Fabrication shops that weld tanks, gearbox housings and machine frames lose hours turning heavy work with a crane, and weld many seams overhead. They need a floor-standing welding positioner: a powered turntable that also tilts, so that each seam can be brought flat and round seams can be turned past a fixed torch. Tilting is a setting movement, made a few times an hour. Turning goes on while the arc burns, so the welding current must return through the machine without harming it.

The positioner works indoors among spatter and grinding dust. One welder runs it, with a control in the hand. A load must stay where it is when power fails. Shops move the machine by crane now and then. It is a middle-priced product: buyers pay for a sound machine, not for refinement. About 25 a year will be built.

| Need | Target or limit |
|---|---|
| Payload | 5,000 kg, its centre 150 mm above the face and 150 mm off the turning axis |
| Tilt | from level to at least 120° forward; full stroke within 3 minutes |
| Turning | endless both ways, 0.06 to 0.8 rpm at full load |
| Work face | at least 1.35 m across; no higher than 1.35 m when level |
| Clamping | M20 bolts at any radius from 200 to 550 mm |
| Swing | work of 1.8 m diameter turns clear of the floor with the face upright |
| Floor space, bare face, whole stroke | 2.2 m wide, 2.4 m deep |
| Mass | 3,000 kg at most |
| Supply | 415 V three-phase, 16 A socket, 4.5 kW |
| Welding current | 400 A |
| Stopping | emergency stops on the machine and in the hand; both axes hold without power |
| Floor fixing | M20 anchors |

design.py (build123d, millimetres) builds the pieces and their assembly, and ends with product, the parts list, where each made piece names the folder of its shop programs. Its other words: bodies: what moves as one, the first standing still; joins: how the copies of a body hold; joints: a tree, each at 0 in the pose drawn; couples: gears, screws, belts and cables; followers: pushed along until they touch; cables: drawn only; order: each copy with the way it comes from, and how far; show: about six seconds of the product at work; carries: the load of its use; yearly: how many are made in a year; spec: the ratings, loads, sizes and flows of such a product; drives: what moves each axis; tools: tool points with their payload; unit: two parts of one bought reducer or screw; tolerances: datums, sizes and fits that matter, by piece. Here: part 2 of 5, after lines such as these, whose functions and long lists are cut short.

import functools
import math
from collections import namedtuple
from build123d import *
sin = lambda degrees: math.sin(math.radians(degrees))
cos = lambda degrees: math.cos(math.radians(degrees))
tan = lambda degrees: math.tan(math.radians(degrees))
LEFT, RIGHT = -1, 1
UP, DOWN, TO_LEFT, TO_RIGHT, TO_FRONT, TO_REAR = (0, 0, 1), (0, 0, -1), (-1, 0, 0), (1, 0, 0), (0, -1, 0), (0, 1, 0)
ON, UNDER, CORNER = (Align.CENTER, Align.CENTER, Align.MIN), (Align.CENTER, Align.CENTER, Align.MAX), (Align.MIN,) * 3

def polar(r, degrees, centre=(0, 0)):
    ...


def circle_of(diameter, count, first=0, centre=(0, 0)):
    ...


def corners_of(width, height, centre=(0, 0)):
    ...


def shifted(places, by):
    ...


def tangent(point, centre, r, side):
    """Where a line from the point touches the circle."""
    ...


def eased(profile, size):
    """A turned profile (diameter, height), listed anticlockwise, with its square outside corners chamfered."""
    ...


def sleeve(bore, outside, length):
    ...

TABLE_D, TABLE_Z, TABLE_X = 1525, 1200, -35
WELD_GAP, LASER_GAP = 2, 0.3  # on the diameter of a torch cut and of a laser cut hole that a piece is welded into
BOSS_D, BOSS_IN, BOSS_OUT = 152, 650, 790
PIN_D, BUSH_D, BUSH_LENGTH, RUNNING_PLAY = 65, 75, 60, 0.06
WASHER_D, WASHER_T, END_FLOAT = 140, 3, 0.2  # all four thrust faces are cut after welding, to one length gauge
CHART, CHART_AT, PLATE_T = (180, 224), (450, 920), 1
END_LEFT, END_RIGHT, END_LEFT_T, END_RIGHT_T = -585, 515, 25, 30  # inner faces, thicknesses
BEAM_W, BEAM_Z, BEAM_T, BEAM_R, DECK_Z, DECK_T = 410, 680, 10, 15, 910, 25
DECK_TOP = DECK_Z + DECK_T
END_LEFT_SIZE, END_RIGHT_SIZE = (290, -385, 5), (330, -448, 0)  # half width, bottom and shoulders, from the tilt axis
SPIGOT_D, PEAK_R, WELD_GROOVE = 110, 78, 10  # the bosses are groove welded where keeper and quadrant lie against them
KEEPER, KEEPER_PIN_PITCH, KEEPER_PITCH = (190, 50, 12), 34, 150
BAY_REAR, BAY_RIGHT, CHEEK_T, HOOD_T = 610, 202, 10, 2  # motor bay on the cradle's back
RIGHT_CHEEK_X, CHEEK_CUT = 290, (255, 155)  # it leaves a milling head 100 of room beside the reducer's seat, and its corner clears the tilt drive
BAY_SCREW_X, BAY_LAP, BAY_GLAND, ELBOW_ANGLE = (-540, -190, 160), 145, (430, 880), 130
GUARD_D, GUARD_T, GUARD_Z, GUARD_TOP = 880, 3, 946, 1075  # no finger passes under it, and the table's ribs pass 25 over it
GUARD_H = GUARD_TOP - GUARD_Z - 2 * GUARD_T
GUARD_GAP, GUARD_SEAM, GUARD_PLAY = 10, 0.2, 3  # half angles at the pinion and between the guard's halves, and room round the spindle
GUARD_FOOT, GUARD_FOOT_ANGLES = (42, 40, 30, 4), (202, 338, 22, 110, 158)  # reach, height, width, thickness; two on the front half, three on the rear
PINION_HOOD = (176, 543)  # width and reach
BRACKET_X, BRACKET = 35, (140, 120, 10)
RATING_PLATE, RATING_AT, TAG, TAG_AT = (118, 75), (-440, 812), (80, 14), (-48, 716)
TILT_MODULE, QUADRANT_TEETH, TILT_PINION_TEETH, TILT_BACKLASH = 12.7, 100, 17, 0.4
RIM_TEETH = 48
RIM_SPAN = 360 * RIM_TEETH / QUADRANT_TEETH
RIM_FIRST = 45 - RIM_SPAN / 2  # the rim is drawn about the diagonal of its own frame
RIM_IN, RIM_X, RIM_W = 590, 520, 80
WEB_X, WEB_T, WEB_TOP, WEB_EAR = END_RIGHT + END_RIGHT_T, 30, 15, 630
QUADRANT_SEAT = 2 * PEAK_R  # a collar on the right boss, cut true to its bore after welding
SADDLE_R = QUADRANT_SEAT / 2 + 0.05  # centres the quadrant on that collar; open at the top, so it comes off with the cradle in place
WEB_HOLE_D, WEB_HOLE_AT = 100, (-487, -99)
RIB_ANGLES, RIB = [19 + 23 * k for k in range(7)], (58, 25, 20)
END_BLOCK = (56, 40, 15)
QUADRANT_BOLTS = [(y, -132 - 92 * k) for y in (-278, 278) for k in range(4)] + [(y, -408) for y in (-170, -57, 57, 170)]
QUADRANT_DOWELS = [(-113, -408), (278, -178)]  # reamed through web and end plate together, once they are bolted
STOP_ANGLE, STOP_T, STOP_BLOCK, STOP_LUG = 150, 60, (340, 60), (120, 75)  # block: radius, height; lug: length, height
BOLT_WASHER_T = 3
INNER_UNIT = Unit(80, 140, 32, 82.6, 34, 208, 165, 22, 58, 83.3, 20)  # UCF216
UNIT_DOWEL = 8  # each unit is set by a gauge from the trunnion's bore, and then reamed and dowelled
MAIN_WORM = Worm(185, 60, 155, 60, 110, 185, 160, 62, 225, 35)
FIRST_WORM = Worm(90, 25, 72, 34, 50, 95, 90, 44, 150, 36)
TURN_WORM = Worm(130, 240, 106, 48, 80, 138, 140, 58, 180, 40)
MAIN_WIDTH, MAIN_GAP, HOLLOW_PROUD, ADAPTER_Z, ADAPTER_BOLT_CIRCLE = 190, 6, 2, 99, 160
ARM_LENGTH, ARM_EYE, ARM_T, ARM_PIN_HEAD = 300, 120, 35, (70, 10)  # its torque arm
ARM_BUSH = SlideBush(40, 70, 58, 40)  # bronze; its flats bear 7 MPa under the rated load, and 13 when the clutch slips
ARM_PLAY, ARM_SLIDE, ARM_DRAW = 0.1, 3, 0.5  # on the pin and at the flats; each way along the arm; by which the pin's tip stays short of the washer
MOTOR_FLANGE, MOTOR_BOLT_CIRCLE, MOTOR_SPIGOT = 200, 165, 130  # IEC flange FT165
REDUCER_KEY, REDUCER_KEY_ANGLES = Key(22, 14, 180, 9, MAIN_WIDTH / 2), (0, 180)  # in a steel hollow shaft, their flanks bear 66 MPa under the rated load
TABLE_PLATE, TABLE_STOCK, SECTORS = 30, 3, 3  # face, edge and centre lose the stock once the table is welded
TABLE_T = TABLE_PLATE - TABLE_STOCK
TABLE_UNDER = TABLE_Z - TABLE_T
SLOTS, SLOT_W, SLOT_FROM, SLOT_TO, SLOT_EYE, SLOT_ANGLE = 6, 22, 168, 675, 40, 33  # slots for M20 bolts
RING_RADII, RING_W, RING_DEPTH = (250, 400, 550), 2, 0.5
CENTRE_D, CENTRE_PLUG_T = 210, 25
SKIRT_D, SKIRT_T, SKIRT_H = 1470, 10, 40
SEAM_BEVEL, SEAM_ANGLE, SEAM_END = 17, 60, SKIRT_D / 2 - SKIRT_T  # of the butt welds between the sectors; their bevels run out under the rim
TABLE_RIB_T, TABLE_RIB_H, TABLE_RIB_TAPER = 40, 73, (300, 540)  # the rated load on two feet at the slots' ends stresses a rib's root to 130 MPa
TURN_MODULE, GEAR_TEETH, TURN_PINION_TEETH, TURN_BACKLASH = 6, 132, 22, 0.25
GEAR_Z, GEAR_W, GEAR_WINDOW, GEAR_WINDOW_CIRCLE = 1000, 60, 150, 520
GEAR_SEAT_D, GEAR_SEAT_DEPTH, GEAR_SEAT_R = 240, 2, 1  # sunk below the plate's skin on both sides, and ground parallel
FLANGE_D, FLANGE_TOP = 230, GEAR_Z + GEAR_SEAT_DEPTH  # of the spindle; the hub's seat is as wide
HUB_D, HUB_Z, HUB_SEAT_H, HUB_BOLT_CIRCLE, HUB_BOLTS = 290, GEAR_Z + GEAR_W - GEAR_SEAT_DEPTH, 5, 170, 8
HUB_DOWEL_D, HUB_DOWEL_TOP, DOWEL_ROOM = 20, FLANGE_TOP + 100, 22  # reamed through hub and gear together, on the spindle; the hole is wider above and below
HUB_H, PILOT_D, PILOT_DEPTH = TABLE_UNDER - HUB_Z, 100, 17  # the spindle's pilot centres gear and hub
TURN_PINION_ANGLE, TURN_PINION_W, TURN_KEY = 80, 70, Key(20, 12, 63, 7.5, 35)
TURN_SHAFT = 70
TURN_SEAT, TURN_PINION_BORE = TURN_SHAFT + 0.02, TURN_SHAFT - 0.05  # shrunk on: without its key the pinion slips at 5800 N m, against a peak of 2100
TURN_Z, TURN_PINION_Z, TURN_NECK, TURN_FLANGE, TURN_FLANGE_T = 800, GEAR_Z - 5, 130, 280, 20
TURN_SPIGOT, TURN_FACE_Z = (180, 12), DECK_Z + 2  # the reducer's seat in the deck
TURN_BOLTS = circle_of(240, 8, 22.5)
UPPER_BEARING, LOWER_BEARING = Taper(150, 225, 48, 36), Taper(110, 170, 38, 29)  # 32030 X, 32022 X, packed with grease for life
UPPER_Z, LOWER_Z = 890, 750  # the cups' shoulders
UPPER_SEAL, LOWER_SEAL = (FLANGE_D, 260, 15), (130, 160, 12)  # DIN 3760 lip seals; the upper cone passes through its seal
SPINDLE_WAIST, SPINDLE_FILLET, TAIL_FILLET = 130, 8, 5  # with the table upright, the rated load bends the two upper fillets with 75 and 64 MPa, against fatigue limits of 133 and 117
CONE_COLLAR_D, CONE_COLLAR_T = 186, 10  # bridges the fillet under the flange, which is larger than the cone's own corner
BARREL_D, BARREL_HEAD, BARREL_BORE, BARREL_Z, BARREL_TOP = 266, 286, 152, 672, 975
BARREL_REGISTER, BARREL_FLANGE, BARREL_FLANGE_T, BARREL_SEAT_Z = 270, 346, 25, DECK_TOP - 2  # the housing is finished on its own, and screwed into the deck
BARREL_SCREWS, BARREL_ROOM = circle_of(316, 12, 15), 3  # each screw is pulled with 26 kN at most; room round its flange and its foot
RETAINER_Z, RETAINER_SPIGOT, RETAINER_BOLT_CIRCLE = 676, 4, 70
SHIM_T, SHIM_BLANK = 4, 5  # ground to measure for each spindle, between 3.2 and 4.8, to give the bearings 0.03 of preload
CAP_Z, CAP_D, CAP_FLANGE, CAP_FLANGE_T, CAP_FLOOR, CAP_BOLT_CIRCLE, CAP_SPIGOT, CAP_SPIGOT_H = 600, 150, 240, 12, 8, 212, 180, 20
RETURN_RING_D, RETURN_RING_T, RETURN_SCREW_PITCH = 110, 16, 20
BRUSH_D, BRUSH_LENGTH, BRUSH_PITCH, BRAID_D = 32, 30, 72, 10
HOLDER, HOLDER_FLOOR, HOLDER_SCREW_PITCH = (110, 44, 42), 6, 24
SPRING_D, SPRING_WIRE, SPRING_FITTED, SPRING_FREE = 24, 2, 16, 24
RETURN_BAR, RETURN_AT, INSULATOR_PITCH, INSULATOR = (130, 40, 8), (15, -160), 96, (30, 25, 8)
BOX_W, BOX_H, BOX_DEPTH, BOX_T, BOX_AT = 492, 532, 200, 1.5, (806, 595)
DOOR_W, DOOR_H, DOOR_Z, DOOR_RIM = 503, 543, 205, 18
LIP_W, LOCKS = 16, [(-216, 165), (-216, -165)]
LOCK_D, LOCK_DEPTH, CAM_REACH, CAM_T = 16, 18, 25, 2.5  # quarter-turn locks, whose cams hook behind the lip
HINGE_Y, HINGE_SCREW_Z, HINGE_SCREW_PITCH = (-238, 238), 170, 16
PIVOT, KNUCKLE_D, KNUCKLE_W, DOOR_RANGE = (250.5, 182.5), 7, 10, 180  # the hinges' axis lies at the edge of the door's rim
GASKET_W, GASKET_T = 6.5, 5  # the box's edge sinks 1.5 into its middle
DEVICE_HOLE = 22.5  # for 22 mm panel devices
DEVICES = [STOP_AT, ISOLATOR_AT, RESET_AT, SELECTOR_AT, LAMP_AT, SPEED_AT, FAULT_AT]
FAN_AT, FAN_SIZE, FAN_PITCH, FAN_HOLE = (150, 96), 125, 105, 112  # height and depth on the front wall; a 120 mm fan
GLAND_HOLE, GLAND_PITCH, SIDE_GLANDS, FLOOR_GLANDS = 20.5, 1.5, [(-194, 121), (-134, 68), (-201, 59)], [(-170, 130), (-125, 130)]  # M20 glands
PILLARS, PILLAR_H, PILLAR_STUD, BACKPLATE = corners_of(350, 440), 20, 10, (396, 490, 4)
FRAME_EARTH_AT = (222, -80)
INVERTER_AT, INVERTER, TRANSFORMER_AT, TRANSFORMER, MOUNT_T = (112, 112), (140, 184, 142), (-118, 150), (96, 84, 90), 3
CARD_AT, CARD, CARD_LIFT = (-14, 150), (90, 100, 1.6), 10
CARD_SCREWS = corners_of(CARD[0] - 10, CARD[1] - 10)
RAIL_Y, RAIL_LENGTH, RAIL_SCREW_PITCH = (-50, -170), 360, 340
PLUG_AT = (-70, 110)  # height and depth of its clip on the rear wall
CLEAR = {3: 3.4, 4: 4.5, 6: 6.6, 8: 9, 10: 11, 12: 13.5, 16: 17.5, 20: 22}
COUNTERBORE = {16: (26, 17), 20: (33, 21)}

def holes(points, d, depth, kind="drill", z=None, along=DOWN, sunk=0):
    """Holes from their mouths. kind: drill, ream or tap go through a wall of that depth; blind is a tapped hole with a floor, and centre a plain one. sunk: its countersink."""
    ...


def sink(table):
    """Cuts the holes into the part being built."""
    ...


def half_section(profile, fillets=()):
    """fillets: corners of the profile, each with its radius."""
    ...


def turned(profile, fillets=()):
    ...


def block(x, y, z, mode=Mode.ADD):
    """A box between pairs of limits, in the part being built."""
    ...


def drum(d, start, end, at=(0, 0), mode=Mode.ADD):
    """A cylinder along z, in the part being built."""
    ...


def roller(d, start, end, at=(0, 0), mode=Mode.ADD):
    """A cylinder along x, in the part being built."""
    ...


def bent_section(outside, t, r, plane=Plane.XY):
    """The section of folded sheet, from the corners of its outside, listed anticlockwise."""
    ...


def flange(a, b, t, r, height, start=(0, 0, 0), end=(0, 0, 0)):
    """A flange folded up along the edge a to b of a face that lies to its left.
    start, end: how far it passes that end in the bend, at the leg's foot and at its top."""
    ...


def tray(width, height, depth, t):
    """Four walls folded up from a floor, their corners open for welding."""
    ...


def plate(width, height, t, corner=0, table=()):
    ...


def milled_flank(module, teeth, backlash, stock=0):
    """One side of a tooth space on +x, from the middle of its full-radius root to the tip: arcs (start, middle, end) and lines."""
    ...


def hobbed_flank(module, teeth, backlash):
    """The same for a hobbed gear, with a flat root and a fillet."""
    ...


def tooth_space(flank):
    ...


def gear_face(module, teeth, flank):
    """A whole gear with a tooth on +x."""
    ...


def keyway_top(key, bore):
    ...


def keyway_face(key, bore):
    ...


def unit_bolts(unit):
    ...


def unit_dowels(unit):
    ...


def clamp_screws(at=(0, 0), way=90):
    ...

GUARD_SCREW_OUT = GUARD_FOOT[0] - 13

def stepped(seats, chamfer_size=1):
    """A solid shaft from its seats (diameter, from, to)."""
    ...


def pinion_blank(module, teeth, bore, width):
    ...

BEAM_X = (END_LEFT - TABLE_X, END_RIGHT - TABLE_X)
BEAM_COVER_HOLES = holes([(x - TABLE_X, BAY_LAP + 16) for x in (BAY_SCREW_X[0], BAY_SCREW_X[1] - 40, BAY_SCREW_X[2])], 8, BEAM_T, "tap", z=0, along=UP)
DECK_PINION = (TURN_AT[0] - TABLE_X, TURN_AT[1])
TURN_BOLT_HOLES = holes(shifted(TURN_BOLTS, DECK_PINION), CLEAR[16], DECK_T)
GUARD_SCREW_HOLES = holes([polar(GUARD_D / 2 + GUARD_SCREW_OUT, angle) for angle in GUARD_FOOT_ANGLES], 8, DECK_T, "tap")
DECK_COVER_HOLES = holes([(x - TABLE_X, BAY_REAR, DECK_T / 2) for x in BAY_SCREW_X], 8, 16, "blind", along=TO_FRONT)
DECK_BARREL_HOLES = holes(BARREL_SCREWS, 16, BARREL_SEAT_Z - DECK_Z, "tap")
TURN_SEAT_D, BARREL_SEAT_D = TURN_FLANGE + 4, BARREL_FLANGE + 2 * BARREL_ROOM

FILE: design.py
def deck_face(stock=0):
    (left, right), half, bay = BEAM_X, BEAM_W / 2, RIGHT_CHEEK_X + CHEEK_T - TABLE_X
    with BuildSketch() as sketch:
        Polygon((left, -half), (right, -half), (right, half), (bay, half), (bay, BAY_REAR), (left, BAY_REAR), align=None)
        Circle(BARREL_REGISTER / 2 - stock, mode=Mode.SUBTRACT)
        with Locations(DECK_PINION):
            Circle(TURN_SPIGOT[0] / 2 - stock, mode=Mode.SUBTRACT)  # the drive drops out with its pinion on
    return sketch.sketch


def spot_face(d, depth, bore, corner=0):
    """The room for a flange, from z = 0 upward, with a lead-in to the bore that centres it."""
    return turned([(0, 0), (d, 0), (d, depth), (bore + 2, depth), (bore - 2, depth + 2), (0, depth + 2)], [((d, depth), corner)] if corner else [])


def make_cradle_deck():
    """Closes the beam, and reaches back over the motor bay. The bores for housing and reducer are cut in one holding after welding, and so fix the mesh."""
    with BuildPart() as part:
        extrude(deck_face(), DECK_T, dir=UP)
        with Locations(Pos(Z=DECK_T) * Rot(X=180)):
            add(spot_face(BARREL_SEAT_D, DECK_TOP - BARREL_SEAT_Z, BARREL_REGISTER), mode=Mode.SUBTRACT)
        with Locations(DECK_PINION):
            add(spot_face(TURN_SEAT_D, TURN_FACE_Z - DECK_Z, TURN_SPIGOT[0]), mode=Mode.SUBTRACT)
        sink(DECK_BARREL_HOLES + TURN_BOLT_HOLES + GUARD_SCREW_HOLES + DECK_COVER_HOLES)
    return part.part


def end_plate_face(half, bottom, shoulder):
    peak = tangent((half, shoulder), (0, 0), PEAK_R, 1)
    with BuildSketch() as sketch:
        with BuildLine():
            Polyline((-peak[0], peak[1]), (-half, shoulder), (-half, bottom), (half, bottom), (half, shoulder), peak)
            ThreePointArc(peak, (0, PEAK_R), (-peak[0], peak[1]))
        make_face()
        Circle((SPIGOT_D + WELD_GAP) / 2, mode=Mode.SUBTRACT)
    return sketch.sketch


KEEPER_BOLTS, KEEPER_PIN_BOLTS = [(k * KEEPER_PITCH / 2, 0) for k in (-1, 1)], [(k * KEEPER_PIN_PITCH / 2, 0) for k in (-1, 1)]
CRADLE_CLAMP = (200, -100)
CRADLE_CLAMP_HOLES = holes(clamp_screws(CRADLE_CLAMP), 6, END_LEFT_T, "tap", z=0, along=UP)
QUADRANT_BOLT_HOLES = holes(QUADRANT_BOLTS, CLEAR[16], END_RIGHT_T, z=0, along=UP)
RIGHT_END_HOLES, END_DOWEL_HOLES = holes(KEEPER_BOLTS, 12, END_RIGHT_T, "tap") + QUADRANT_BOLT_HOLES, holes(QUADRANT_DOWELS, 16, END_RIGHT_T, "ream")
LEFT_END_HOLES = holes(KEEPER_BOLTS, 12, END_LEFT_T, "tap") + CRADLE_CLAMP_HOLES


def make_left_end_plate():
    with BuildPart() as part:
        extrude(end_plate_face(*END_LEFT_SIZE), END_LEFT_T, dir=UP)
        sink(LEFT_END_HOLES)
    return part.part


def make_right_end_plate():
    with BuildPart() as part:
        extrude(end_plate_face(*END_RIGHT_SIZE), END_RIGHT_T, dir=UP)
        sink(RIGHT_END_HOLES + END_DOWEL_HOLES)
    return part.part


def cradle_boss(inner_face, plate_t, seat):
    """Its shoulder lies on the end plate. A groove takes the weld round the spigot's end, and another the one round the quadrant's seat, where a fillet has no room."""
    length = BOSS_IN - WASHER_T - END_FLOAT - abs(inner_face)
    collar = [(QUADRANT_SEAT - 2 * WELD_GROOVE, plate_t), (QUADRANT_SEAT, plate_t + WELD_GROOVE), (QUADRANT_SEAT, plate_t + WEB_T), (BOSS_D, plate_t + WEB_T)]
    shoulder = collar if seat else [(BOSS_D, plate_t)]
    return eased([(PIN_D, 0), (SPIGOT_D - 2 * WELD_GROOVE, 0), (SPIGOT_D, WELD_GROOVE), (SPIGOT_D, plate_t), *shoulder, (BOSS_D, length), (PIN_D, length)], 1)


LEFT_BOSS, RIGHT_BOSS = cradle_boss(END_LEFT, END_LEFT_T, False), cradle_boss(END_RIGHT, END_RIGHT_T, True)


def make_left_cradle_boss():
    return turned(LEFT_BOSS)


def make_right_cradle_boss():
    return turned(RIGHT_BOSS)


PIN_SEATS = {side: [(PIN_D - RUNNING_PLAY, 0, BOSS_OUT - abs(face))] for side, face in ((LEFT, END_LEFT), (RIGHT, END_RIGHT))}
PIN_HOLES = {side: holes(KEEPER_PIN_BOLTS, 12, 22, "blind", z=0, along=UP) + holes([(0, 0)], 6, 10, "centre", z=seats[0][2], sunk=14) for side, seats in PIN_SEATS.items()}


def trunnion_pin(side):
    with BuildPart() as part:
        revolve(half_section(stepped(PIN_SEATS[side], 2)), Axis.Z)
        sink(PIN_HOLES[side])
    return part.part


def make_left_pin():
    return trunnion_pin(LEFT)


def make_right_pin():
    return trunnion_pin(RIGHT)


KEEPER_HOLES = holes(KEEPER_BOLTS + KEEPER_PIN_BOLTS, CLEAR[12], KEEPER[2])


def make_pin_keeper():
    return plate(*KEEPER, 8, KEEPER_HOLES)


SEAL_Z = BARREL_TOP - UPPER_SEAL[2] - 2
UPPER_SEAT, LOWER_SEAT = UPPER_BEARING.d - 0.07, LOWER_BEARING.d - 0.07  # the tight end of P7
# Counterbores from each end: diameter and floor. The first and the last have a lead-in.
UPPER_BORES = [(UPPER_SEAL[1], SEAL_Z), (UPPER_SEAL[0] + 6, UPPER_Z + UPPER_BEARING.cup + 4), (UPPER_SEAT, UPPER_Z)]
LOWER_BORES = [(CAP_SPIGOT, LOWER_Z - LOWER_BEARING.width), (LOWER_SEAT, LOWER_Z)]
CAGE_ROOM = (200, UPPER_Z - 12)


BARREL_FLANGE_TOP, REGISTER_SEAT = BARREL_SEAT_Z + BARREL_FLANGE_T, BARREL_REGISTER - 0.2


def barrel():
    """The housing's profile. Its flange stands on the deck, whose bore centres it; its foot hangs free through the beam's floor."""
    def steps(bores, face, way):
        points = []
        for k, (d, floor) in enumerate(bores):
            points += [(d + 2, face), (d, face + way)] if k in (0, len(bores) - 1) else [(d, face)]
            points, face = [*points, (d, floor)], floor
        return points

    outside = stepped([(BARREL_D, BARREL_Z, DECK_Z), (REGISTER_SEAT, DECK_Z, BARREL_SEAT_Z), (BARREL_FLANGE, BARREL_SEAT_Z, BARREL_FLANGE_TOP), (BARREL_HEAD, BARREL_FLANGE_TOP, BARREL_TOP)])[1:-1]
    waist = [(CAGE_ROOM[0], UPPER_Z), CAGE_ROOM, (BARREL_BORE, CAGE_ROOM[1]), (BARREL_BORE, LOWER_Z)]
    return [(d, z - BARREL_Z) for d, z in (*outside, *steps(UPPER_BORES, BARREL_TOP, -1), *waist, *steps(LOWER_BORES, BARREL_Z, 1)[::-1])]


CAP_BOLTS = circle_of(CAP_BOLT_CIRCLE, 6)
BARREL_SCREW_HOLES = holes(BARREL_SCREWS, CLEAR[16], BARREL_FLANGE_T, z=BARREL_FLANGE_TOP - BARREL_Z)
BARREL_HOLES = holes(CAP_BOLTS, 10, 18, "blind", z=0, along=UP) + BARREL_SCREW_HOLES


def make_spindle_housing():
    with BuildPart() as part:
        revolve(half_section(barrel()), Axis.Z)
        sink(BARREL_HOLES)
    return part.part


def cheek_face(cut=(4, 4)):
    """Carries the deck at an end of the motor bay, from the beam's rear face; its lower corner is cut off."""
    depth, height = BAY_REAR - BEAM_W / 2, DECK_Z - BEAM_Z
    with BuildSketch() as sketch:
        Polygon((0, 0), (depth - cut[0], 0), (depth, cut[1]), (depth, height), (0, height), align=None)
    return sketch.sketch


def make_right_cheek():
    with BuildPart() as part:
        extrude(cheek_face(CHEEK_CUT), CHEEK_T)
    return part.part


CHEEK_GLAND_HOLE = holes([(BAY_GLAND[0] - BEAM_W / 2, BAY_GLAND[1] - BEAM_Z)], 20, CHEEK_T, "tap", z=0, along=UP)  # M20 x 1.5


def make_left_cheek():
    with BuildPart() as part:
        extrude(cheek_face(), CHEEK_T)
        with BuildSketch():
            with Locations((160, 110)), GridLocations(0, 24, 1, 6):
                SlotOverall(120, 10)  # air for the motor's fan
        extrude(amount=CHEEK_T, mode=Mode.SUBTRACT)
        sink(CHEEK_GLAND_HOLE)
    return part.part


def make_motor_cover():
    """Closes the bay's underside, back and right end; its origin lies on the beam's underside."""
    outside, end = [(BAY_LAP, -HOOD_T), (BAY_REAR + HOOD_T, -HOOD_T), (BAY_REAR + HOOD_T, DECK_TOP - BEAM_Z)], BAY_RIGHT - 2 * HOOD_T - TABLE_X
    with BuildPart() as part:
        extrude(bent_section(outside, HOOD_T, HOOD_T, Plane.YZ.offset(BEAM_X[0])), end - BEAM_X[0], dir=TO_RIGHT)
        with Locations((0, 0, -HOOD_T)):
            add(flange((end, BEAM_W / 2 + HOOD_T), (end, BAY_REAR - HOOD_T), HOOD_T, HOOD_T, DECK_Z - BEAM_Z))
        with BuildSketch():
            with Locations([hole.at[:2] for hole in BEAM_COVER_HOLES]):
                Circle(CLEAR[8] / 2)
            with Locations((-200, 420)), GridLocations(26, 0, 8, 1):
                SlotOverall(160, 8, rotation=90)
        extrude(amount=-HOOD_T, mode=Mode.SUBTRACT)
        with BuildSketch(Plane.XZ.offset(-BAY_REAR)):
            with Locations([(hole.at[0], DECK_Z - BEAM_Z + hole.at[2]) for hole in DECK_COVER_HOLES]):
                Circle(CLEAR[8] / 2)
        extrude(amount=-HOOD_T, mode=Mode.SUBTRACT)
    return part.part


# The gear's guard is two halves that slide out from under the table. The rear one, toward +x, covers the pinion too, and comes off with the table upright.
def guard_wall(angle):
    with BuildPart() as part:
        with BuildSketch(Plane.XZ), Locations((GUARD_D / 2, 0)):
            Rectangle(GUARD_T, GUARD_H, align=(Align.MAX, Align.MIN))
        revolve(axis=Axis.Z, revolution_arc=angle)
    return part.part


RING_ANGLE, WING_ANGLE = 180 - 2 * GUARD_SEAM, 90 - GUARD_GAP - GUARD_SEAM


def make_guard_ring():
    return guard_wall(RING_ANGLE)


def make_guard_wing():
    return guard_wall(WING_ANGLE)


HOOD_NIPPLE_HOLE = holes([(PINION_HOOD[1], 0, GEAR_Z + GEAR_W / 2 - GUARD_Z - GUARD_T)], 8, GUARD_T, "tap", along=TO_LEFT)  # feeds grease onto the teeth


def make_pinion_hood():
    half, reach = PINION_HOOD[0] / 2, PINION_HOOD[1]
    root = math.sqrt((GUARD_D / 2)**2 - (half - GUARD_T)**2)
    with BuildPart() as part:
        extrude(bent_section([(root, -half), (reach, -half), (reach, half), (root, half)], GUARD_T, GUARD_T + 1), GUARD_H, dir=UP)
        sink(HOOD_NIPPLE_HOLE)
    return part.part


def guard_face(round_what, hood=False):
    with BuildSketch() as sketch:
        Circle(GUARD_D / 2)
        if hood:
            RectangleRounded(PINION_HOOD[1], PINION_HOOD[0], 2 * GUARD_T + 1, align=(Align.MIN, Align.CENTER))
        Circle(round_what / 2 + GUARD_PLAY, mode=Mode.SUBTRACT)
        with Locations((GUARD_D / 2 * sin(GUARD_SEAM), 0)):
            Rectangle(GUARD_D, GUARD_D, align=(Align.MAX, Align.CENTER), mode=Mode.SUBTRACT)
    return sketch.sketch


def make_guard_plate():
    """The front half's lid."""
    with BuildPart() as part:
        extrude(guard_face(HUB_D), GUARD_T, dir=UP)
    return part.part


def make_guard_floor():
    with BuildPart() as part:
        extrude(guard_face(BARREL_FLANGE), GUARD_T, dir=UP)
    return part.part


def make_hood_lid():
    with BuildPart() as part:
        extrude(guard_face(HUB_D, hood=True), GUARD_T, dir=UP)
    return part.part


def make_hood_floor():
    with BuildPart() as part:
        extrude(guard_face(BARREL_FLANGE, hood=True), GUARD_T, dir=UP)
        with BuildSketch():
            SlotCenterToCenter(2 * math.hypot(*DECK_PINION), TURN_NECK + 2 * GUARD_PLAY)  # slides past the reducer's neck
        extrude(amount=GUARD_T, mode=Mode.SUBTRACT)
    return part.part


def make_guard_foot():
    reach, height, width, t = GUARD_FOOT
    with BuildPart() as part:
        extrude(bent_section([(0, height), (0, 0), (reach, 0)], t, t, Plane.XZ.offset(-width / 2)), width, dir=TO_FRONT)
        drum(CLEAR[8], 0, t, (GUARD_SCREW_OUT, 0), Mode.SUBTRACT)
    return part.part


def make_guard_bracket():
    reach, drop, t = BRACKET
    with BuildPart() as part:
        with BuildSketch():
            Polygon((0, 0), (-reach, 0), (-reach, -6), (-6, -drop), (0, -drop), align=None)
        extrude(amount=t, dir=UP)
    return part.part


def make_rating_plate():
    return plate(*RATING_PLATE, PLATE_T, 3)


def make_return_tag():
    return plate(*TAG, PLATE_T, 2)


# ---------------------------------------------------------------- quadrant

WEB_BOLT_HOLES, WEB_DOWEL_HOLES = holes(QUADRANT_BOLTS, 16, WEB_T, "tap", z=0, along=UP), holes(QUADRANT_DOWELS, 16, WEB_T, "ream")


def make_quadrant_web(stock=0):
    """Its blank has stock in the saddle, from which the teeth are cut."""
    rear, saddle = polar(RIM_IN, 180 + RIM_SPAN), SADDLE_R - stock
    with BuildPart() as part:
        with BuildSketch():
            with BuildLine():
                Polyline((-saddle, 0), (-saddle, WEB_TOP), (-WEB_EAR, WEB_TOP), (-WEB_EAR, 0), (-RIM_IN, 0))
                ThreePointArc((-RIM_IN, 0), (0, -RIM_IN), rear)
                Polyline(rear, (SADDLE_R, WEB_TOP), *[(saddle, WEB_TOP)] * bool(stock), (saddle, 0))
                ThreePointArc((saddle, 0), (0, -saddle), (-saddle, 0))
            make_face()
            with Locations(WEB_HOLE_AT):
                Circle(WEB_HOLE_D / 2, mode=Mode.SUBTRACT)
        extrude(amount=WEB_T, dir=UP)
        sink(WEB_BOLT_HOLES + WEB_DOWEL_HOLES)
    return part.part


def make_quadrant_rim(stock=0):
    """Ends in the middle of a tooth space at each end. Its blank has stock on flanks and roots."""
    tip = TILT_MODULE * (QUADRANT_TEETH + 2) / 2
    space = tooth_space(milled_flank(TILT_MODULE, QUADRANT_TEETH, TILT_BACKLASH, stock))
    with BuildPart() as part:
        with BuildSketch():
            Circle(tip)
            Circle(RIM_IN, mode=Mode.SUBTRACT)
            Polygon((0, 0), *[polar(2 * tip, RIM_FIRST + k * RIM_SPAN / 2) for k in range(3)], align=None, mode=Mode.INTERSECT)
            with PolarLocations(0, RIM_TEETH + 1, RIM_FIRST, RIM_SPAN, endpoint=True):
                add(space, mode=Mode.SUBTRACT)
        extrude(amount=RIM_W)
    return part.part


def make_quadrant_rib():
    length, height, t = RIB
    with BuildPart() as part:
        with BuildSketch():
            Polygon((0, 0), (0, height), (-12, height), (-length, 6), (-length, 0), align=None)
        extrude(amount=t, dir=UP)
    return part.part


def make_rim_end_block():
    return plate(*END_BLOCK)


def make_stop_lug():
    return plate(STOP_LUG[0], STOP_T, STOP_LUG[1])


# ---------------------------------------------------------------- table and spindle


SECTOR_ANGLE = 360 / SECTORS


def sector_face(stock=0):
    with BuildSketch() as sketch:
        Circle(TABLE_D / 2 + stock)
        Circle(CENTRE_D / 2 - stock, mode=Mode.SUBTRACT)
        Polygon((0, 0), *[polar(TABLE_D, k * SECTOR_ANGLE / 2) for k in range(3)], align=None, mode=Mode.INTERSECT)
        with PolarLocations((SLOT_FROM + SLOT_TO) / 2, SLOTS):
            SlotOverall(SLOT_TO - SLOT_FROM, SLOT_W, mode=Mode.SUBTRACT)
        with PolarLocations(SLOT_TO - SLOT_EYE / 2 + 2, SLOTS):
            Circle(SLOT_EYE / 2, mode=Mode.SUBTRACT)  # takes a bolt's head
    return sketch.sketch

def make_table_sector():
    # The table is wider than the cutting bed and the router, so three sectors are butt welded along three of the slots
    with BuildPart() as part:
        extrude(sector_face(), TABLE_T, dir=UP)
        with BuildSketch(Plane.XY.offset(TABLE_T)):
            for r in reversed(RING_RADII):  # rings to centre the work by
                Circle(r + RING_W / 2)
                Circle(r - RING_W / 2, mode=Mode.SUBTRACT)
        extrude(amount=-RING_DEPTH, mode=Mode.SUBTRACT)
        reach = SEAM_BEVEL / tan(SEAM_ANGLE)
        for angle in (0, SECTOR_ANGLE):
            with BuildSketch(Plane.YZ.rotated((0, 0, angle))):
                Polygon((-reach, 0), (reach, 0), (0, SEAM_BEVEL), align=None)
            extrude(amount=SEAM_END, mode=Mode.SUBTRACT)
            with Locations(Rot(Z=angle) * Pos(SEAM_END, 0)):
                Cone(reach, 0, SEAM_BEVEL, align=ON, mode=Mode.SUBTRACT)
    return part.part


CENTRE_PLUG_HOLE = holes([(0, 0)], CLEAR[10], CENTRE_PLUG_T, sunk=22.4)


def make_centre_plug():
    """Lies a little under the face, and covers the hub's screws."""
    with BuildPart() as part:
        drum(CENTRE_D - WELD_GAP, 0, CENTRE_PLUG_T)
        sink(CENTRE_PLUG_HOLE)
    return part.part


def make_table_rim():
    return turned(sleeve(SKIRT_D - 2 * SKIRT_T, SKIRT_D, SKIRT_H))


def make_table_rib():
    """From hub to rim; its origin lies on the table's axis and underside."""
    (deep, shallow), end = TABLE_RIB_TAPER, math.sqrt((SKIRT_D / 2 - SKIRT_T)**2 - (TABLE_RIB_T / 2)**2)
    with BuildPart() as part:
        with BuildSketch():
            Polygon((HUB_D / 2, 0), (HUB_D / 2, -TABLE_RIB_H), (deep, -TABLE_RIB_H), (shallow, -SKIRT_H), (end, -SKIRT_H), (end, 0), align=None)
        extrude(amount=TABLE_RIB_T)
    return part.part


HUB_BOLT_PLACES, HUB_DOWEL_PLACES = circle_of(HUB_BOLT_CIRCLE, HUB_BOLTS), circle_of(HUB_BOLT_CIRCLE, 2, 180 / HUB_BOLTS)
HUB = eased([(0, PILOT_DEPTH), (PILOT_D, PILOT_DEPTH), (PILOT_D, 0), (FLANGE_D, 0), (FLANGE_D, HUB_SEAT_H), (HUB_D, HUB_SEAT_H), (HUB_D, HUB_H), (0, HUB_H)], 1)
HUB_COUNTERBORES = holes(HUB_BOLT_PLACES, *COUNTERBORE[20], z=HUB_H)
HUB_DOWEL_HOLES = holes(HUB_DOWEL_PLACES, HUB_DOWEL_D, HUB_H, "ream")
HUB_HOLES = holes(HUB_BOLT_PLACES, CLEAR[20], HUB_H) + holes(HUB_DOWEL_PLACES, DOWEL_ROOM, TABLE_UNDER - HUB_DOWEL_TOP, "centre", z=HUB_H) + holes([(0, 0)], 10, 18, "blind", z=HUB_H)


def make_table_hub():
    """Its screws and dowels go in from the table's face; the screws pass through the gear and into the spindle."""
    # No machine in the shop swings the table, so seat and pilot are finished before welding, and the table's face is cut true to them
    with BuildPart() as part:
        revolve(half_section(HUB), Axis.Z)
        sink(HUB_COUNTERBORES + HUB_HOLES + HUB_DOWEL_HOLES)
    return part.part


CONE_TOP, CONE_BOTTOM = UPPER_Z + UPPER_BEARING.width, LOWER_Z - LOWER_BEARING.width
SHIM_Z, FLANGE_Z = CONE_BOTTOM + RETAINER_SPIGOT, CONE_TOP + CONE_COLLAR_T
SPINDLE_Z, SEAL_LEAD = SHIM_Z + SHIM_T, (4, 7)  # a taper of 15 degrees opens each seal's lip
SPINDLE_SEATS = [(d, start - SPINDLE_Z, end - SPINDLE_Z) for d, start, end in (
    (LOWER_BEARING.bore + 0.02, SPINDLE_Z, LOWER_Z + 10), (SPINDLE_WAIST, LOWER_Z + 10, UPPER_Z - 5), (UPPER_BEARING.bore + 0.03, UPPER_Z - 5, FLANGE_Z),
    (FLANGE_D - SEAL_LEAD[0], FLANGE_Z, FLANGE_Z + 1), (FLANGE_D - 0.15, FLANGE_Z + 1 + SEAL_LEAD[1], FLANGE_TOP), (PILOT_D - 0.08, FLANGE_TOP, HUB_Z + PILOT_DEPTH - 2))]
SPINDLE_FILLETS = [((d, end), r) for (d, _, end), r in zip(SPINDLE_SEATS, (TAIL_FILLET, SPINDLE_FILLET, SPINDLE_FILLET))]
RETAINER_BOLTS, RETURN_SCREWS = circle_of(RETAINER_BOLT_CIRCLE, 4, 45), [(k * RETURN_SCREW_PITCH / 2, 0) for k in (-1, 1)]
SPINDLE_HOLES = (holes(HUB_BOLT_PLACES, 20, 34, "blind", z=FLANGE_TOP - SPINDLE_Z) + holes(HUB_DOWEL_PLACES, DOWEL_ROOM, 10, "centre", z=FLANGE_TOP - SPINDLE_Z)
                 + holes(RETAINER_BOLTS, 16, 27, "blind", z=0, along=UP))


def make_spindle():
    with BuildPart() as part:
        revolve(half_section(stepped(SPINDLE_SEATS), SPINDLE_FILLETS), Axis.Z)
        sink(SPINDLE_HOLES)
    return part.part


COLLAR_BORE, COLLAR_RELIEF = UPPER_BEARING.bore + 0.2, SPINDLE_FILLET + 0.5
CONE_COLLAR = eased([(COLLAR_BORE, 0), (CONE_COLLAR_D, 0), (CONE_COLLAR_D, CONE_COLLAR_T), (COLLAR_BORE + 2 * COLLAR_RELIEF, CONE_COLLAR_T), (COLLAR_BORE, CONE_COLLAR_T - COLLAR_RELIEF)], 0.5)


def make_bearing_collar():
    """Between the upper cone and the spindle's flange; its bore is chamfered clear of the fillet."""
    return turned(CONE_COLLAR)


RETAINER_SEATS = [(LOWER_SEAL[0] - SEAL_LEAD[0], 0, 1), (LOWER_SEAL[0] - 0.1, 1 + SEAL_LEAD[1], CONE_BOTTOM - RETAINER_Z), (LOWER_BEARING.bore - 0.05, CONE_BOTTOM - RETAINER_Z, SHIM_Z - RETAINER_Z)]
RETAINER_COUNTERBORES = holes(RETAINER_BOLTS, *COUNTERBORE[16], z=0, along=UP)
RETAINER_HOLES = holes(RETAINER_BOLTS, CLEAR[16], SHIM_Z - RETAINER_Z, z=0, along=UP) + holes(RETURN_SCREWS, 8, 18, "blind", z=0, along=UP)


def make_bearing_retainer():
    """Centred in the lower cone's bore. Its screws draw the cone up until the shim is tight, and the lower seal runs on its ground rim."""
    with BuildPart() as part:
        revolve(half_section(stepped(RETAINER_SEATS)), Axis.Z)
        sink(RETAINER_COUNTERBORES + RETAINER_HOLES)
    return part.part


def make_bearing_shim():
    with BuildPart() as part:
        drum(LOWER_BEARING.bore - 2, 0, SHIM_T)
        sink(holes(RETAINER_BOLTS, CLEAR[16], SHIM_T))
    return part.part


GEAR_HOLES, GEAR_DOWEL_HOLES = holes(HUB_BOLT_PLACES, CLEAR[20], GEAR_W), holes(HUB_DOWEL_PLACES, HUB_DOWEL_D, GEAR_W, "ream")
GEAR_WINDOWS = circle_of(GEAR_WINDOW_CIRCLE, 6)  # slings pass through them, to lower it by
SPOKE_HOLES = holes(circle_of(GEAR_WINDOW_CIRCLE, 6, 30), 8.5, GEAR_W)  # by which it is screwed down to be faced


def make_table_gear():
    """Clamped by its two ground seats between the spindle's flange and the hub."""
    with BuildPart() as part:
        extrude(gear_face(TURN_MODULE, GEAR_TEETH, hobbed_flank(TURN_MODULE, GEAR_TEETH, TURN_BACKLASH)), GEAR_W)
        with BuildSketch():
            Circle(PILOT_D / 2)
            with Locations(GEAR_WINDOWS):
                Circle(GEAR_WINDOW / 2)
        extrude(amount=GEAR_W, mode=Mode.SUBTRACT)
        with Locations(Pos(), Pos(Z=GEAR_W) * Rot(X=180)):
            add(spot_face(GEAR_SEAT_D, GEAR_SEAT_DEPTH, PILOT_D, GEAR_SEAT_R), mode=Mode.SUBTRACT)
        sink(GEAR_HOLES + GEAR_DOWEL_HOLES + SPOKE_HOLES)
    return part.part


def make_rotation_pinion():
    with BuildPart() as part:
        extrude(gear_face(TURN_MODULE, TURN_PINION_TEETH, hobbed_flank(TURN_MODULE, TURN_PINION_TEETH, TURN_BACKLASH)), TURN_PINION_W)
        revolve(half_section(pinion_blank(TURN_MODULE, TURN_PINION_TEETH, TURN_PINION_BORE, TURN_PINION_W)), Axis.Z, mode=Mode.INTERSECT)
        extrude(keyway_face(TURN_KEY, TURN_SHAFT), TURN_PINION_W, mode=Mode.SUBTRACT)
    return part.part


# ---------------------------------------------------------------- welding return

CAP_H, RETURN_RING_Z = BARREL_Z - CAP_Z, RETAINER_Z - RETURN_RING_T
CAP_TOP = CAP_H + CAP_SPIGOT_H
CAP = eased([(0, 0), (CAP_D, 0), (CAP_D, CAP_H - CAP_FLANGE_T), (CAP_FLANGE, CAP_H - CAP_FLANGE_T), (CAP_FLANGE, CAP_H), (CAP_SPIGOT - 0.1, CAP_H), (CAP_SPIGOT - 0.1, CAP_TOP),
             (LOWER_SEAL[1], CAP_TOP), (LOWER_SEAL[1], CAP_TOP - LOWER_SEAL[2]), (LOWER_SEAL[0] + 4, CAP_TOP - LOWER_SEAL[2]), (LOWER_SEAL[0] + 4, CAP_FLOOR), (0, CAP_FLOOR)], 1)
BRUSHES, HOLDER_SCREWS = [(k * BRUSH_PITCH / 2, 0) for k in (-1, 1)], [(0, k * HOLDER_SCREW_PITCH / 2) for k in (-1, 1)]
CAP_BOLT_HOLES = holes(CAP_BOLTS, CLEAR[10], CAP_FLANGE_T, z=CAP_H - CAP_FLANGE_T, along=UP)
CAP_SCREW_HOLES = holes(HOLDER_SCREWS, CLEAR[6], CAP_FLOOR, z=0, along=UP)
CAP_HOLES = CAP_BOLT_HOLES + CAP_SCREW_HOLES + holes(BRUSHES, BRAID_D + 8, CAP_FLOOR, z=0, along=UP)


def make_spindle_cap():
    with BuildPart() as part:
        revolve(half_section(CAP), Axis.Z)
        sink(CAP_HOLES)
    return part.part


RETURN_RING = eased(sleeve(0, RETURN_RING_D, RETURN_RING_T), 1)
RETURN_RING_HOLES = holes(RETURN_SCREWS, CLEAR[8], RETURN_RING_T, z=0, along=UP)


def make_return_ring():
    with BuildPart() as part:
        revolve(half_section(RETURN_RING), Axis.Z)
        sink(RETURN_RING_HOLES)
    return part.part


BRUSH_POCKET = BRUSH_D + 0.3
HOLDER_HOLES = holes(BRUSHES, BRAID_D + 2, HOLDER_FLOOR, z=0, along=UP) + holes(HOLDER_SCREWS, 6, 18, "blind", z=0, along=UP)


def make_brush_holder():
    with BuildPart() as part:
        Box(*HOLDER, align=ON)
        for place in BRUSHES:
            drum(BRUSH_POCKET, HOLDER_FLOOR, HOLDER[2], place, Mode.SUBTRACT)
        sink(HOLDER_HOLES)
    return part.part


def make_brush_spring():
    return turned(sleeve(SPRING_D - 2 * SPRING_WIRE, SPRING_D, SPRING_FITTED))


BAR_SCREW_HOLES = holes([(k * INSULATOR_PITCH / 2, 0) for k in (-1, 1)], CLEAR[8], RETURN_BAR[2], z=0, along=UP)
BAR_STUD_HOLE = holes([(0, 0)], CLEAR[16], RETURN_BAR[2], z=0, along=UP)  # M16, for the welding set's return lead


def make_return_bar():
    with BuildPart() as part:
        Box(*RETURN_BAR, align=ON)
        sink(BAR_SCREW_HOLES + BAR_STUD_HOLE)
    return part.part


# ---------------------------------------------------------------- control box

FAN_SCREWS = corners_of(FAN_PITCH, FAN_PITCH, FAN_AT)
HINGE_SCREWS = [(y + k * HINGE_SCREW_PITCH / 2, HINGE_SCREW_Z) for y in HINGE_Y for k in (-1, 1)]
EARTH_AT, EARTH_WASHER_T = (60, 150), 0.7


def make_box_body():
    """Back, side walls and the lip that the locks hook behind, folded from one sheet."""
    x, y = BOX_W / 2, BOX_H / 2 - BOX_T
    outside = [(LIP_W - x, BOX_DEPTH), (-x, BOX_DEPTH), (-x, 0), (x, 0), (x, BOX_DEPTH)]
    with BuildPart() as part:
        extrude(bent_section(outside, BOX_T, BOX_T, Plane.XZ.offset(-y)), 2 * y, dir=TO_FRONT)
        for place in PILLARS:
            drum(CLEAR[8], 0, BOX_T, place, Mode.SUBTRACT)
        drum(CLEAR[6], 0, BOX_T, FRAME_EARTH_AT, Mode.SUBTRACT)
        with BuildSketch(Plane.YZ.offset(x)):
            with Locations(FAN_AT):
                Circle(FAN_HOLE / 2)
            with Locations(FAN_SCREWS + HINGE_SCREWS):
                Circle(CLEAR[4] / 2)
            with Locations(SIDE_GLANDS):
                Circle(GLAND_HOLE / 2)
            with Locations([(y, BOX_DEPTH) for y in HINGE_Y]):
                Rectangle(KNUCKLE_W + 0.4, 2 * (BOX_DEPTH - PIVOT[1]) + KNUCKLE_D + 0.4)  # a hinge fills each notch
        extrude(amount=-BOX_T, mode=Mode.SUBTRACT)
        with BuildSketch(Plane.YZ.offset(-x)):
            with Locations(FAN_AT):
                Circle(FAN_HOLE / 2)  # air outlet, behind its filter
            with Locations(*FAN_SCREWS, PLUG_AT):
                Circle(CLEAR[4] / 2)
        extrude(amount=BOX_T, mode=Mode.SUBTRACT)
    return part.part


def make_box_top():
    with BuildPart() as part:
        with BuildSketch():
            with Locations((0, BOX_DEPTH / 2)):
                RectangleRounded(BOX_W, BOX_DEPTH, 2 * BOX_T)
        extrude(amount=-BOX_T)
    return part.part


def make_box_floor():
    with BuildPart() as part:
        add(make_box_top())
        for place in FLOOR_GLANDS:
            drum(GLAND_HOLE, -BOX_T, 0, place, Mode.SUBTRACT)
        drum(6, -BOX_T, 0, EARTH_AT, Mode.SUBTRACT)
    return part.part


DOOR_EARTH_AT = (190, -220)


def make_box_door():
    """Its rim points to +z; it is hung turned over about y."""
    with BuildPart() as part:
        add(tray(DOOR_W, DOOR_H, DOOR_RIM, BOX_T))
        for places, d in ((DEVICES, DEVICE_HOLE), (LOCKS, LOCK_D + 0.3), ([DOOR_EARTH_AT], 6)):
            for x, y in places:
                drum(d, 0, BOX_T, (-x, y), Mode.SUBTRACT)
    return part.part


def make_door_gasket():
    with BuildPart() as part:
        with BuildSketch():
            RectangleRounded(DOOR_W - 4 * BOX_T, DOOR_H - 4 * BOX_T, 2)
            RectangleRounded(DOOR_W - 4 * BOX_T - 2 * GASKET_W, DOOR_H - 4 * BOX_T - 2 * GASKET_W, 3, mode=Mode.SUBTRACT)
        extrude(amount=GASKET_T)
    return part.part


INVERTER_SCREWS, TRANSFORMER_SCREWS = corners_of(INVERTER[0] - 16, INVERTER[1] - 14), corners_of(TRANSFORMER[0] - 14, TRANSFORMER[1] - 12)
RAIL_SCREWS = [(k * RAIL_SCREW_PITCH / 2, 0) for k in (-1, 1)]
PANEL_SCREW_HOLES = holes(shifted(INVERTER_SCREWS, INVERTER_AT) + shifted(TRANSFORMER_SCREWS, TRANSFORMER_AT), 4, BACKPLATE[2], "tap")
RAIL_SCREW_HOLES = holes([p for y in RAIL_Y for p in shifted(RAIL_SCREWS, (0, y))], 4, BACKPLATE[2], "tap")
STANDOFF_HOLES = holes(shifted(CARD_SCREWS, CARD_AT), 4.2, BACKPLATE[2])


def make_backplate():
    with BuildPart() as part:
        with BuildSketch():
            RectangleRounded(*BACKPLATE[:2], 6)
            with Locations(PILLARS):
                Circle(CLEAR[8] / 2, mode=Mode.SUBTRACT)
        extrude(amount=BACKPLATE[2])
        sink(PANEL_SCREW_HOLES + RAIL_SCREW_HOLES + STANDOFF_HOLES)
    return part.part


def make_logic_card():
    return plate(*CARD, 0, holes(CARD_SCREWS, 3.2, CARD[2]))


# ---------------------------------------------------------------- standard parts

# Bolts are class 8.8 and socket screws 12.9; those on the table, the spindle and its housing, the pinion shaft, the arm's pin, the drive's tie and the motors are set with thread locker
STANDARD = {
    "Quadrant bolt": "ISO4017 M16x55", "Quadrant dowel": "ISO2338 16x60", "Keeper bolt": "ISO4017 M12x30", "Bearing bolt": "ISO4017 M16x40", "Bearing washer": "ISO7089 M16",
    "Inner unit bolt": "ISO4017 M20x45", "Inner unit washer": "ISO7089 M20", "Unit dowel": "ISO2338 8x40", "End plate bolt": "ISO4017 M12x30",
    "Foot bolt": "ISO4017 M16x50", "Foot nut": "ISO4032 M16", "Foot dowel": "ISO2338 12x30", "Arm bolt": "ISO4017 M20x30", "Housing screw": "ISO4762 M16x50", "Clamp screw": "ISO7380 M6x35",
    "Adapter bolt": "ISO4017 M12x30", "Motor bolt": "ISO4017 M10x25", "Rotation reducer bolt": "ISO4017 M16x45", "Retainer screw": "ISO4762 M16x50", "Plug screw": "ISO10642 M10x40",
    "Hub screw": "ISO4762 M20x180", "Hub dowel": "ISO2338 20x100", "Cap bolt": "ISO4017 M10x25", "Ring screw": "ISO4762 M8x30", "Holder screw": "ISO4762 M6x20",
    "Bar screw": "ISO4017 M8x16", "Return bolt": "ISO4017 M16x30", "Return nut": "ISO4032 M16", "Return washer": "ISO7089 M16", "Guard screw": "ISO4017 M8x16", "Drive cover screw": "ISO7380 M6x10",
    "Motor cover screw": "ISO7380 M8x12", "Bracket screw": "ISO7380 M6x16", "Switch screw": "ISO4762 M4x35", "Cleat screw": "ISO7380 M6x12", "Jig plug": "ISO4026 M8x12",
    "Backplate screw": "ISO7380 M8x12", "Panel screw": "ISO7045 M4x8", "Rail screw": "ISO7045 M4x6", "Card screw": "ISO7045 M3x6", "Card standoff": "STANDOFF M3x12",
    "Fan screw": "ISO7380 M4x20", "Hinge screw": "ISO7380 M4x6", "Clip screw": "ISO7380 M4x10", "Cam screw": "ISO7045 M4x8", "Earth stud": "STUD M6x12", "Earth nut": "ISO4032 M6",
    "Earth screw": "ISO4017 M6x12", "Handle screw": "ISO7380 M6x12", "Chart screw": "ISO7045 M3x6", "Filter nut": "ISO4032 M4", "Tie bolt": "ISO4017 M16x30", "Tie dowel": "ISO2338 12x30"}
HEXAGON = {4: (7, 2.8, 3.2), 6: (10, 4, 5.2), 8: (13, 5.3, 6.8), 10: (16, 6.4, 8.4), 12: (18, 7.5, 10.8), 16: (24, 10, 14.8), 20: (30, 12.5, 18)}  # across flats, head, nut
CAP_HEAD = {4: (7, 3), 6: (10, 5), 8: (13, 6), 16: (24, 14), 20: (30, 17)}  # head, key
BUTTON_HEAD, PAN_HEAD, WASHER = {4: (7.6, 2.5), 6: (10.5, 4), 8: (14, 5)}, {3: (5.6, 2.4), 4: (8, 3.1)}, {16: 30, 20: 37}


def hexagon(across, start, end, mode=Mode.ADD):
    """A six-sided prism along z, in the part being built."""
    add(Solid.extrude(Face(Wire.make_polygon([(*p, start) for p in circle_of(across / cos(30), 6)])), (0, 0, end - start)), mode=mode)


@functools.cache
def standard(name):
    norm, size = STANDARD[name].split()
    d, length = ([int(n) for n in size.lstrip("M").split("x")] + [0])[:2]
    with BuildPart() as part:
        if norm in ("ISO4017", "ISO4032"):
            across, height = HEXAGON[d][0], HEXAGON[d][1 if length else 2]
            hexagon(across, 0, height)
            add(turned([(0, 0), (1.3 * across, 0), (1.3 * across, height - 0.09 * across), (across - 0.5, height), (0, height)]), mode=Mode.INTERSECT)
        if norm == "ISO4762":
            add(turned([(0, 0), (CAP_HEAD[d][0], 0), (CAP_HEAD[d][0], 0.9 * d), (0.88 * CAP_HEAD[d][0], d), (0, d)]))
            hexagon(CAP_HEAD[d][1], 0.45 * d, d, Mode.SUBTRACT)
        if norm == "ISO7380":
            head = BUTTON_HEAD[d][0]
            add(turned([(0, 0), (head, 0), (head, 0.1 * d), (0.85 * head, 0.32 * d), (0.5 * head, 0.55 * d), (0, 0.55 * d)]))
            hexagon(BUTTON_HEAD[d][1], 0.2 * d, d, Mode.SUBTRACT)
        if norm == "ISO7045":
            head, height = PAN_HEAD[d]
            add(turned([(0, 0), (head, 0), (head, 0.45 * height), (0.6 * head, height), (0, height)]))
            for x, y in ((0.4 * d, 0.08 * d), (0.08 * d, 0.4 * d)):
                block((-x, x), (-y, y), (0.4 * height, height), Mode.SUBTRACT)
        if norm in ("ISO4017", "ISO4762", "ISO7380", "ISO7045", "ISO4026"):
            drum(d, -length, 0)
        if norm == "ISO10642":
            add(turned([(0, -length), (d, -length), (d, -0.62 * d), (2.24 * d, 0), (0, 0)]))
            hexagon(0.6 * d, -0.44 * d, 0, Mode.SUBTRACT)
        if norm == "ISO4026":
            hexagon(d / 2, -0.6 * d, 0, Mode.SUBTRACT)
        if norm == "ISO2338":
            add(turned(eased(sleeve(0, d, length), d / 10)))
        if norm == "ISO7089":
            add(turned(sleeve(d + 1, WASHER[d], BOLT_WASHER_T)))
        if norm == "STUD":
            drum(d, 0, length)
        if norm == "STANDOFF":
            drum(4.2, 0, length)
        if norm in ("ISO4032", "STANDOFF"):
            drum(d, -1, 30, mode=Mode.SUBTRACT)
    return part.part


def parallel_key(key):
    with BuildPart() as part:
        with BuildSketch(Plane.YZ):
            SlotOverall(key.length, key.w, rotation=90)
        extrude(amount=key.h)
    return part.part


# ---------------------------------------------------------------- bought drives and bearings


def unit_housing(unit):
    with BuildPart() as part:
        add(plate(unit.square, unit.square, unit.flange, 16, holes(unit_bolts(unit), unit.bolt + 3, unit.flange) + holes(unit_dowels(unit), UNIT_DOWEL, unit.flange)))
        add(turned([(0, unit.flange), (unit.pitch + 2, unit.flange), (unit.pitch - 6, unit.boss), (0, unit.boss)]))
        drum(1.25 * unit.bore + 7, 0, unit.boss, mode=Mode.SUBTRACT)
        drum(unit.d + 0.1, unit.middle - unit.race / 2 - 0.05, unit.middle + unit.race / 2 + 0.05, mode=Mode.SUBTRACT)
    return part.part


def unit_insert(unit):
    with BuildPart() as part:
        drum(1.25 * unit.bore, unit.height - unit.width, unit.height)
        drum(unit.d, unit.middle - unit.race / 2, unit.middle + unit.race / 2)
        drum(unit.bore, 0, unit.height, mode=Mode.SUBTRACT)
    return part.part


def race(bearing, z):
    """The diameter of a taper roller bearing's outer raceway."""
    return 0.87 * bearing.d + 2 * z * tan(16)


def taper_cup(bearing):
    return turned([(race(bearing, 0), 0), (bearing.d, 0), (bearing.d, bearing.cup), (race(bearing, bearing.cup), bearing.cup)])


def taper_cone(bearing):
    """The inner ring with its rollers and cage."""
    return turned([(bearing.bore, 0), (1.11 * bearing.bore, 0), (race(bearing, 3) - 0.08, 3), (race(bearing, bearing.cup) - 0.08, bearing.cup),
                   (1.24 * bearing.bore, bearing.width), (bearing.bore, bearing.width)])


def lip_seal(shaft, d, width):
    return turned([(shaft - 0.5, 0.25 * width), (shaft + 6, 0.3 * width), (shaft + 6, 0.75 * width), (d - 6, 0.75 * width), (d - 6, 0), (d, 0), (d, width), (shaft + 2, width)])


worm_r = lambda size: size.centres - size.wheel_r - 0.5
worm_tail = lambda size: 0.9 * size.case_r
HOLLOW_LENGTH = 65


def worm_housing(size, side, boss, low, high, flange_d, flange_t):
    """A cast case with its wheel about z, and its worm along x at y = side x centres, driven from -x."""
    axis = (side * size.centres, 0)
    with BuildPart() as part:
        drum(2 * size.case_r, -size.case_w / 2, size.case_w / 2)
        fillet(part.edges().filter_by(GeomType.CIRCLE), size.case_w / 8)
        drum(boss, low, high)
        roller(2 * size.barrel_r, -size.reach, worm_tail(size), axis)
        roller(flange_d, -size.reach, flange_t - size.reach, axis)
        if flange_d == MOTOR_FLANGE:
            roller(MOTOR_SPIGOT + 0.05, -size.reach, 4 - size.reach, axis, Mode.SUBTRACT)
        for k in range(-3, 4):  # cooling ribs
            roller(2 * size.barrel_r + 14, k * size.case_r / 5 - 3, k * size.case_r / 5 + 3, axis)
        drum(2 * size.wheel_r + 8, -size.wheel_w / 2 - 0.05, size.wheel_w / 2 + 0.05, mode=Mode.SUBTRACT)
        roller(2 * worm_r(size) + 3, -size.wheel_r / 2 - 0.05, size.wheel_r / 2 + 0.05, axis, Mode.SUBTRACT)
        roller(2 * worm_r(size) - 9.9, -size.reach, worm_tail(size) - 12, axis, Mode.SUBTRACT)
        roller(size.shaft + 0.1, -size.reach, HOLLOW_LENGTH + 1 - size.reach, axis, Mode.SUBTRACT)
    return part.part


def flange_holes(size, side, circle, d, t):
    return holes([(t - size.reach, y, z) for y, z in circle_of(circle, 4, 45, (side * size.centres, 0))], CLEAR[d], t, along=TO_LEFT)


MAIN_FLANGE_HOLES = flange_holes(MAIN_WORM, 1, ADAPTER_BOLT_CIRCLE, 12, 16)
FIRST_ADAPTER_HOLES, FIRST_FLANGE_HOLES = holes(circle_of(ADAPTER_BOLT_CIRCLE, 4, 45), 12, 14, "tap", z=ADAPTER_Z), flange_holes(FIRST_WORM, 1, MOTOR_BOLT_CIRCLE, 10, 12)
TURN_FACE_HOLES, TURN_FLANGE_HOLES = holes(TURN_BOLTS, 16, TURN_FLANGE_T, "tap", z=TURN_FACE_Z - TURN_Z), flange_holes(TURN_WORM, -1, MOTOR_BOLT_CIRCLE, 10, 12)


def make_main_reducer_case():
    face, eye = -MAIN_WIDTH / 2, (-ARM_LENGTH, 0)
    with BuildPart() as part:
        with BuildSketch(Plane.XY.offset(face)):
            Polygon((0, -ARM_EYE), (0, ARM_EYE), (eye[0], ARM_EYE / 2), (eye[0], -ARM_EYE / 2), align=None)
            with Locations(eye):
                Circle(ARM_EYE / 2)
                RectangleRounded(ARM_BUSH.d + 2 * ARM_SLIDE, ARM_BUSH.flats + ARM_PLAY, 6, mode=Mode.SUBTRACT)
        extrude(amount=ARM_T, dir=UP)
        add(worm_housing(MAIN_WORM, 1, 300, face, -face, 190, 16))
        drum(MAIN_WORM.journal + 0.1, -MAIN_WIDTH, MAIN_WIDTH, mode=Mode.SUBTRACT)
        sink(MAIN_FLANGE_HOLES)
    return part.part


def make_first_reducer_case():
    with BuildPart() as part:
        add(worm_housing(FIRST_WORM, 1, 116, -62, ADAPTER_Z, MOTOR_FLANGE, 12))
        drum(190, ADAPTER_Z - 14, ADAPTER_Z)
        drum(FIRST_WORM.journal + 0.1, -ADAPTER_Z, ADAPTER_Z, mode=Mode.SUBTRACT)
        sink(FIRST_ADAPTER_HOLES + FIRST_FLANGE_HOLES)
    return part.part


def make_rotation_reducer_case():
    face, top = TURN_FACE_Z - TURN_Z, TURN_PINION_Z - TURN_Z - 5
    with BuildPart() as part:
        add(worm_housing(TURN_WORM, -1, 170, -85, face, MOTOR_FLANGE, 12))
        drum(TURN_FLANGE, face - TURN_FLANGE_T, face)
        drum(TURN_SPIGOT[0] - 0.05, face, face + TURN_SPIGOT[1])
        drum(TURN_NECK, face, top)  # long bearing neck, up to the pinion
        drum(TURN_WORM.journal + 0.1, -72, top, mode=Mode.SUBTRACT)
        sink(TURN_FACE_HOLES + TURN_FLANGE_HOLES)
    return part.part


def hollow_wheel(size, wheel_d, low, high, bore, key_w, key_top, key_angles=(0,)):
    with BuildPart() as part:
        drum(wheel_d, -size.wheel_w / 2, size.wheel_w / 2)
        drum(size.journal, low, high)
        drum(bore, low, high, mode=Mode.SUBTRACT)
        with Locations([Rot(Z=angle) for angle in key_angles]):
            block((0, key_top), (-key_w / 2, key_w / 2), (low, high), Mode.SUBTRACT)
    return part.part


WHEEL_BORE = 1.6 * MAIN_WORM.wheel_r


def wheel_lugs(mode):
    """The bronze rim is cast onto notches in the hub's disc."""
    with PolarLocations(WHEEL_BORE / 2, 8):
        Box(20, 30, MAIN_WORM.wheel_w, mode=mode)


def make_main_reducer_hub():
    """The steel hollow shaft, with the disc that carries the wheel's rim."""
    half = MAIN_WIDTH / 2 + HOLLOW_PROUD
    with BuildPart() as part:
        add(hollow_wheel(MAIN_WORM, WHEEL_BORE, -half, half, INNER_UNIT.bore, REDUCER_KEY.w, keyway_top(REDUCER_KEY, INNER_UNIT.bore), REDUCER_KEY_ANGLES))
        wheel_lugs(Mode.SUBTRACT)
    return part.part


def make_main_reducer_wheel():
    with BuildPart() as part:
        drum(2 * MAIN_WORM.wheel_r, -MAIN_WORM.wheel_w / 2, MAIN_WORM.wheel_w / 2)
        drum(WHEEL_BORE, -MAIN_WORM.wheel_w / 2, MAIN_WORM.wheel_w / 2, mode=Mode.SUBTRACT)
        wheel_lugs(Mode.ADD)
    return part.part


def make_first_reducer_wheel():
    """Holds the slip clutch between its rim and its hollow shaft."""
    return hollow_wheel(FIRST_WORM, 2 * FIRST_WORM.wheel_r, -60, 70, MAIN_WORM.shaft, 10, MAIN_WORM.shaft / 2 + 3.3)


def make_rotation_reducer_wheel():
    shoulder = TURN_PINION_Z - TURN_Z
    with BuildPart() as part:
        add(turned(stepped([(TURN_WORM.journal, -70, shoulder), (TURN_SEAT, shoulder, shoulder + TURN_PINION_W)])))
        drum(2 * TURN_WORM.wheel_r, -TURN_WORM.wheel_w / 2, TURN_WORM.wheel_w / 2)
        with Locations((TURN_SHAFT / 2 - TURN_KEY.depth, 0, shoulder + TURN_KEY.middle)):
            add(parallel_key(TURN_KEY))
    return part.part
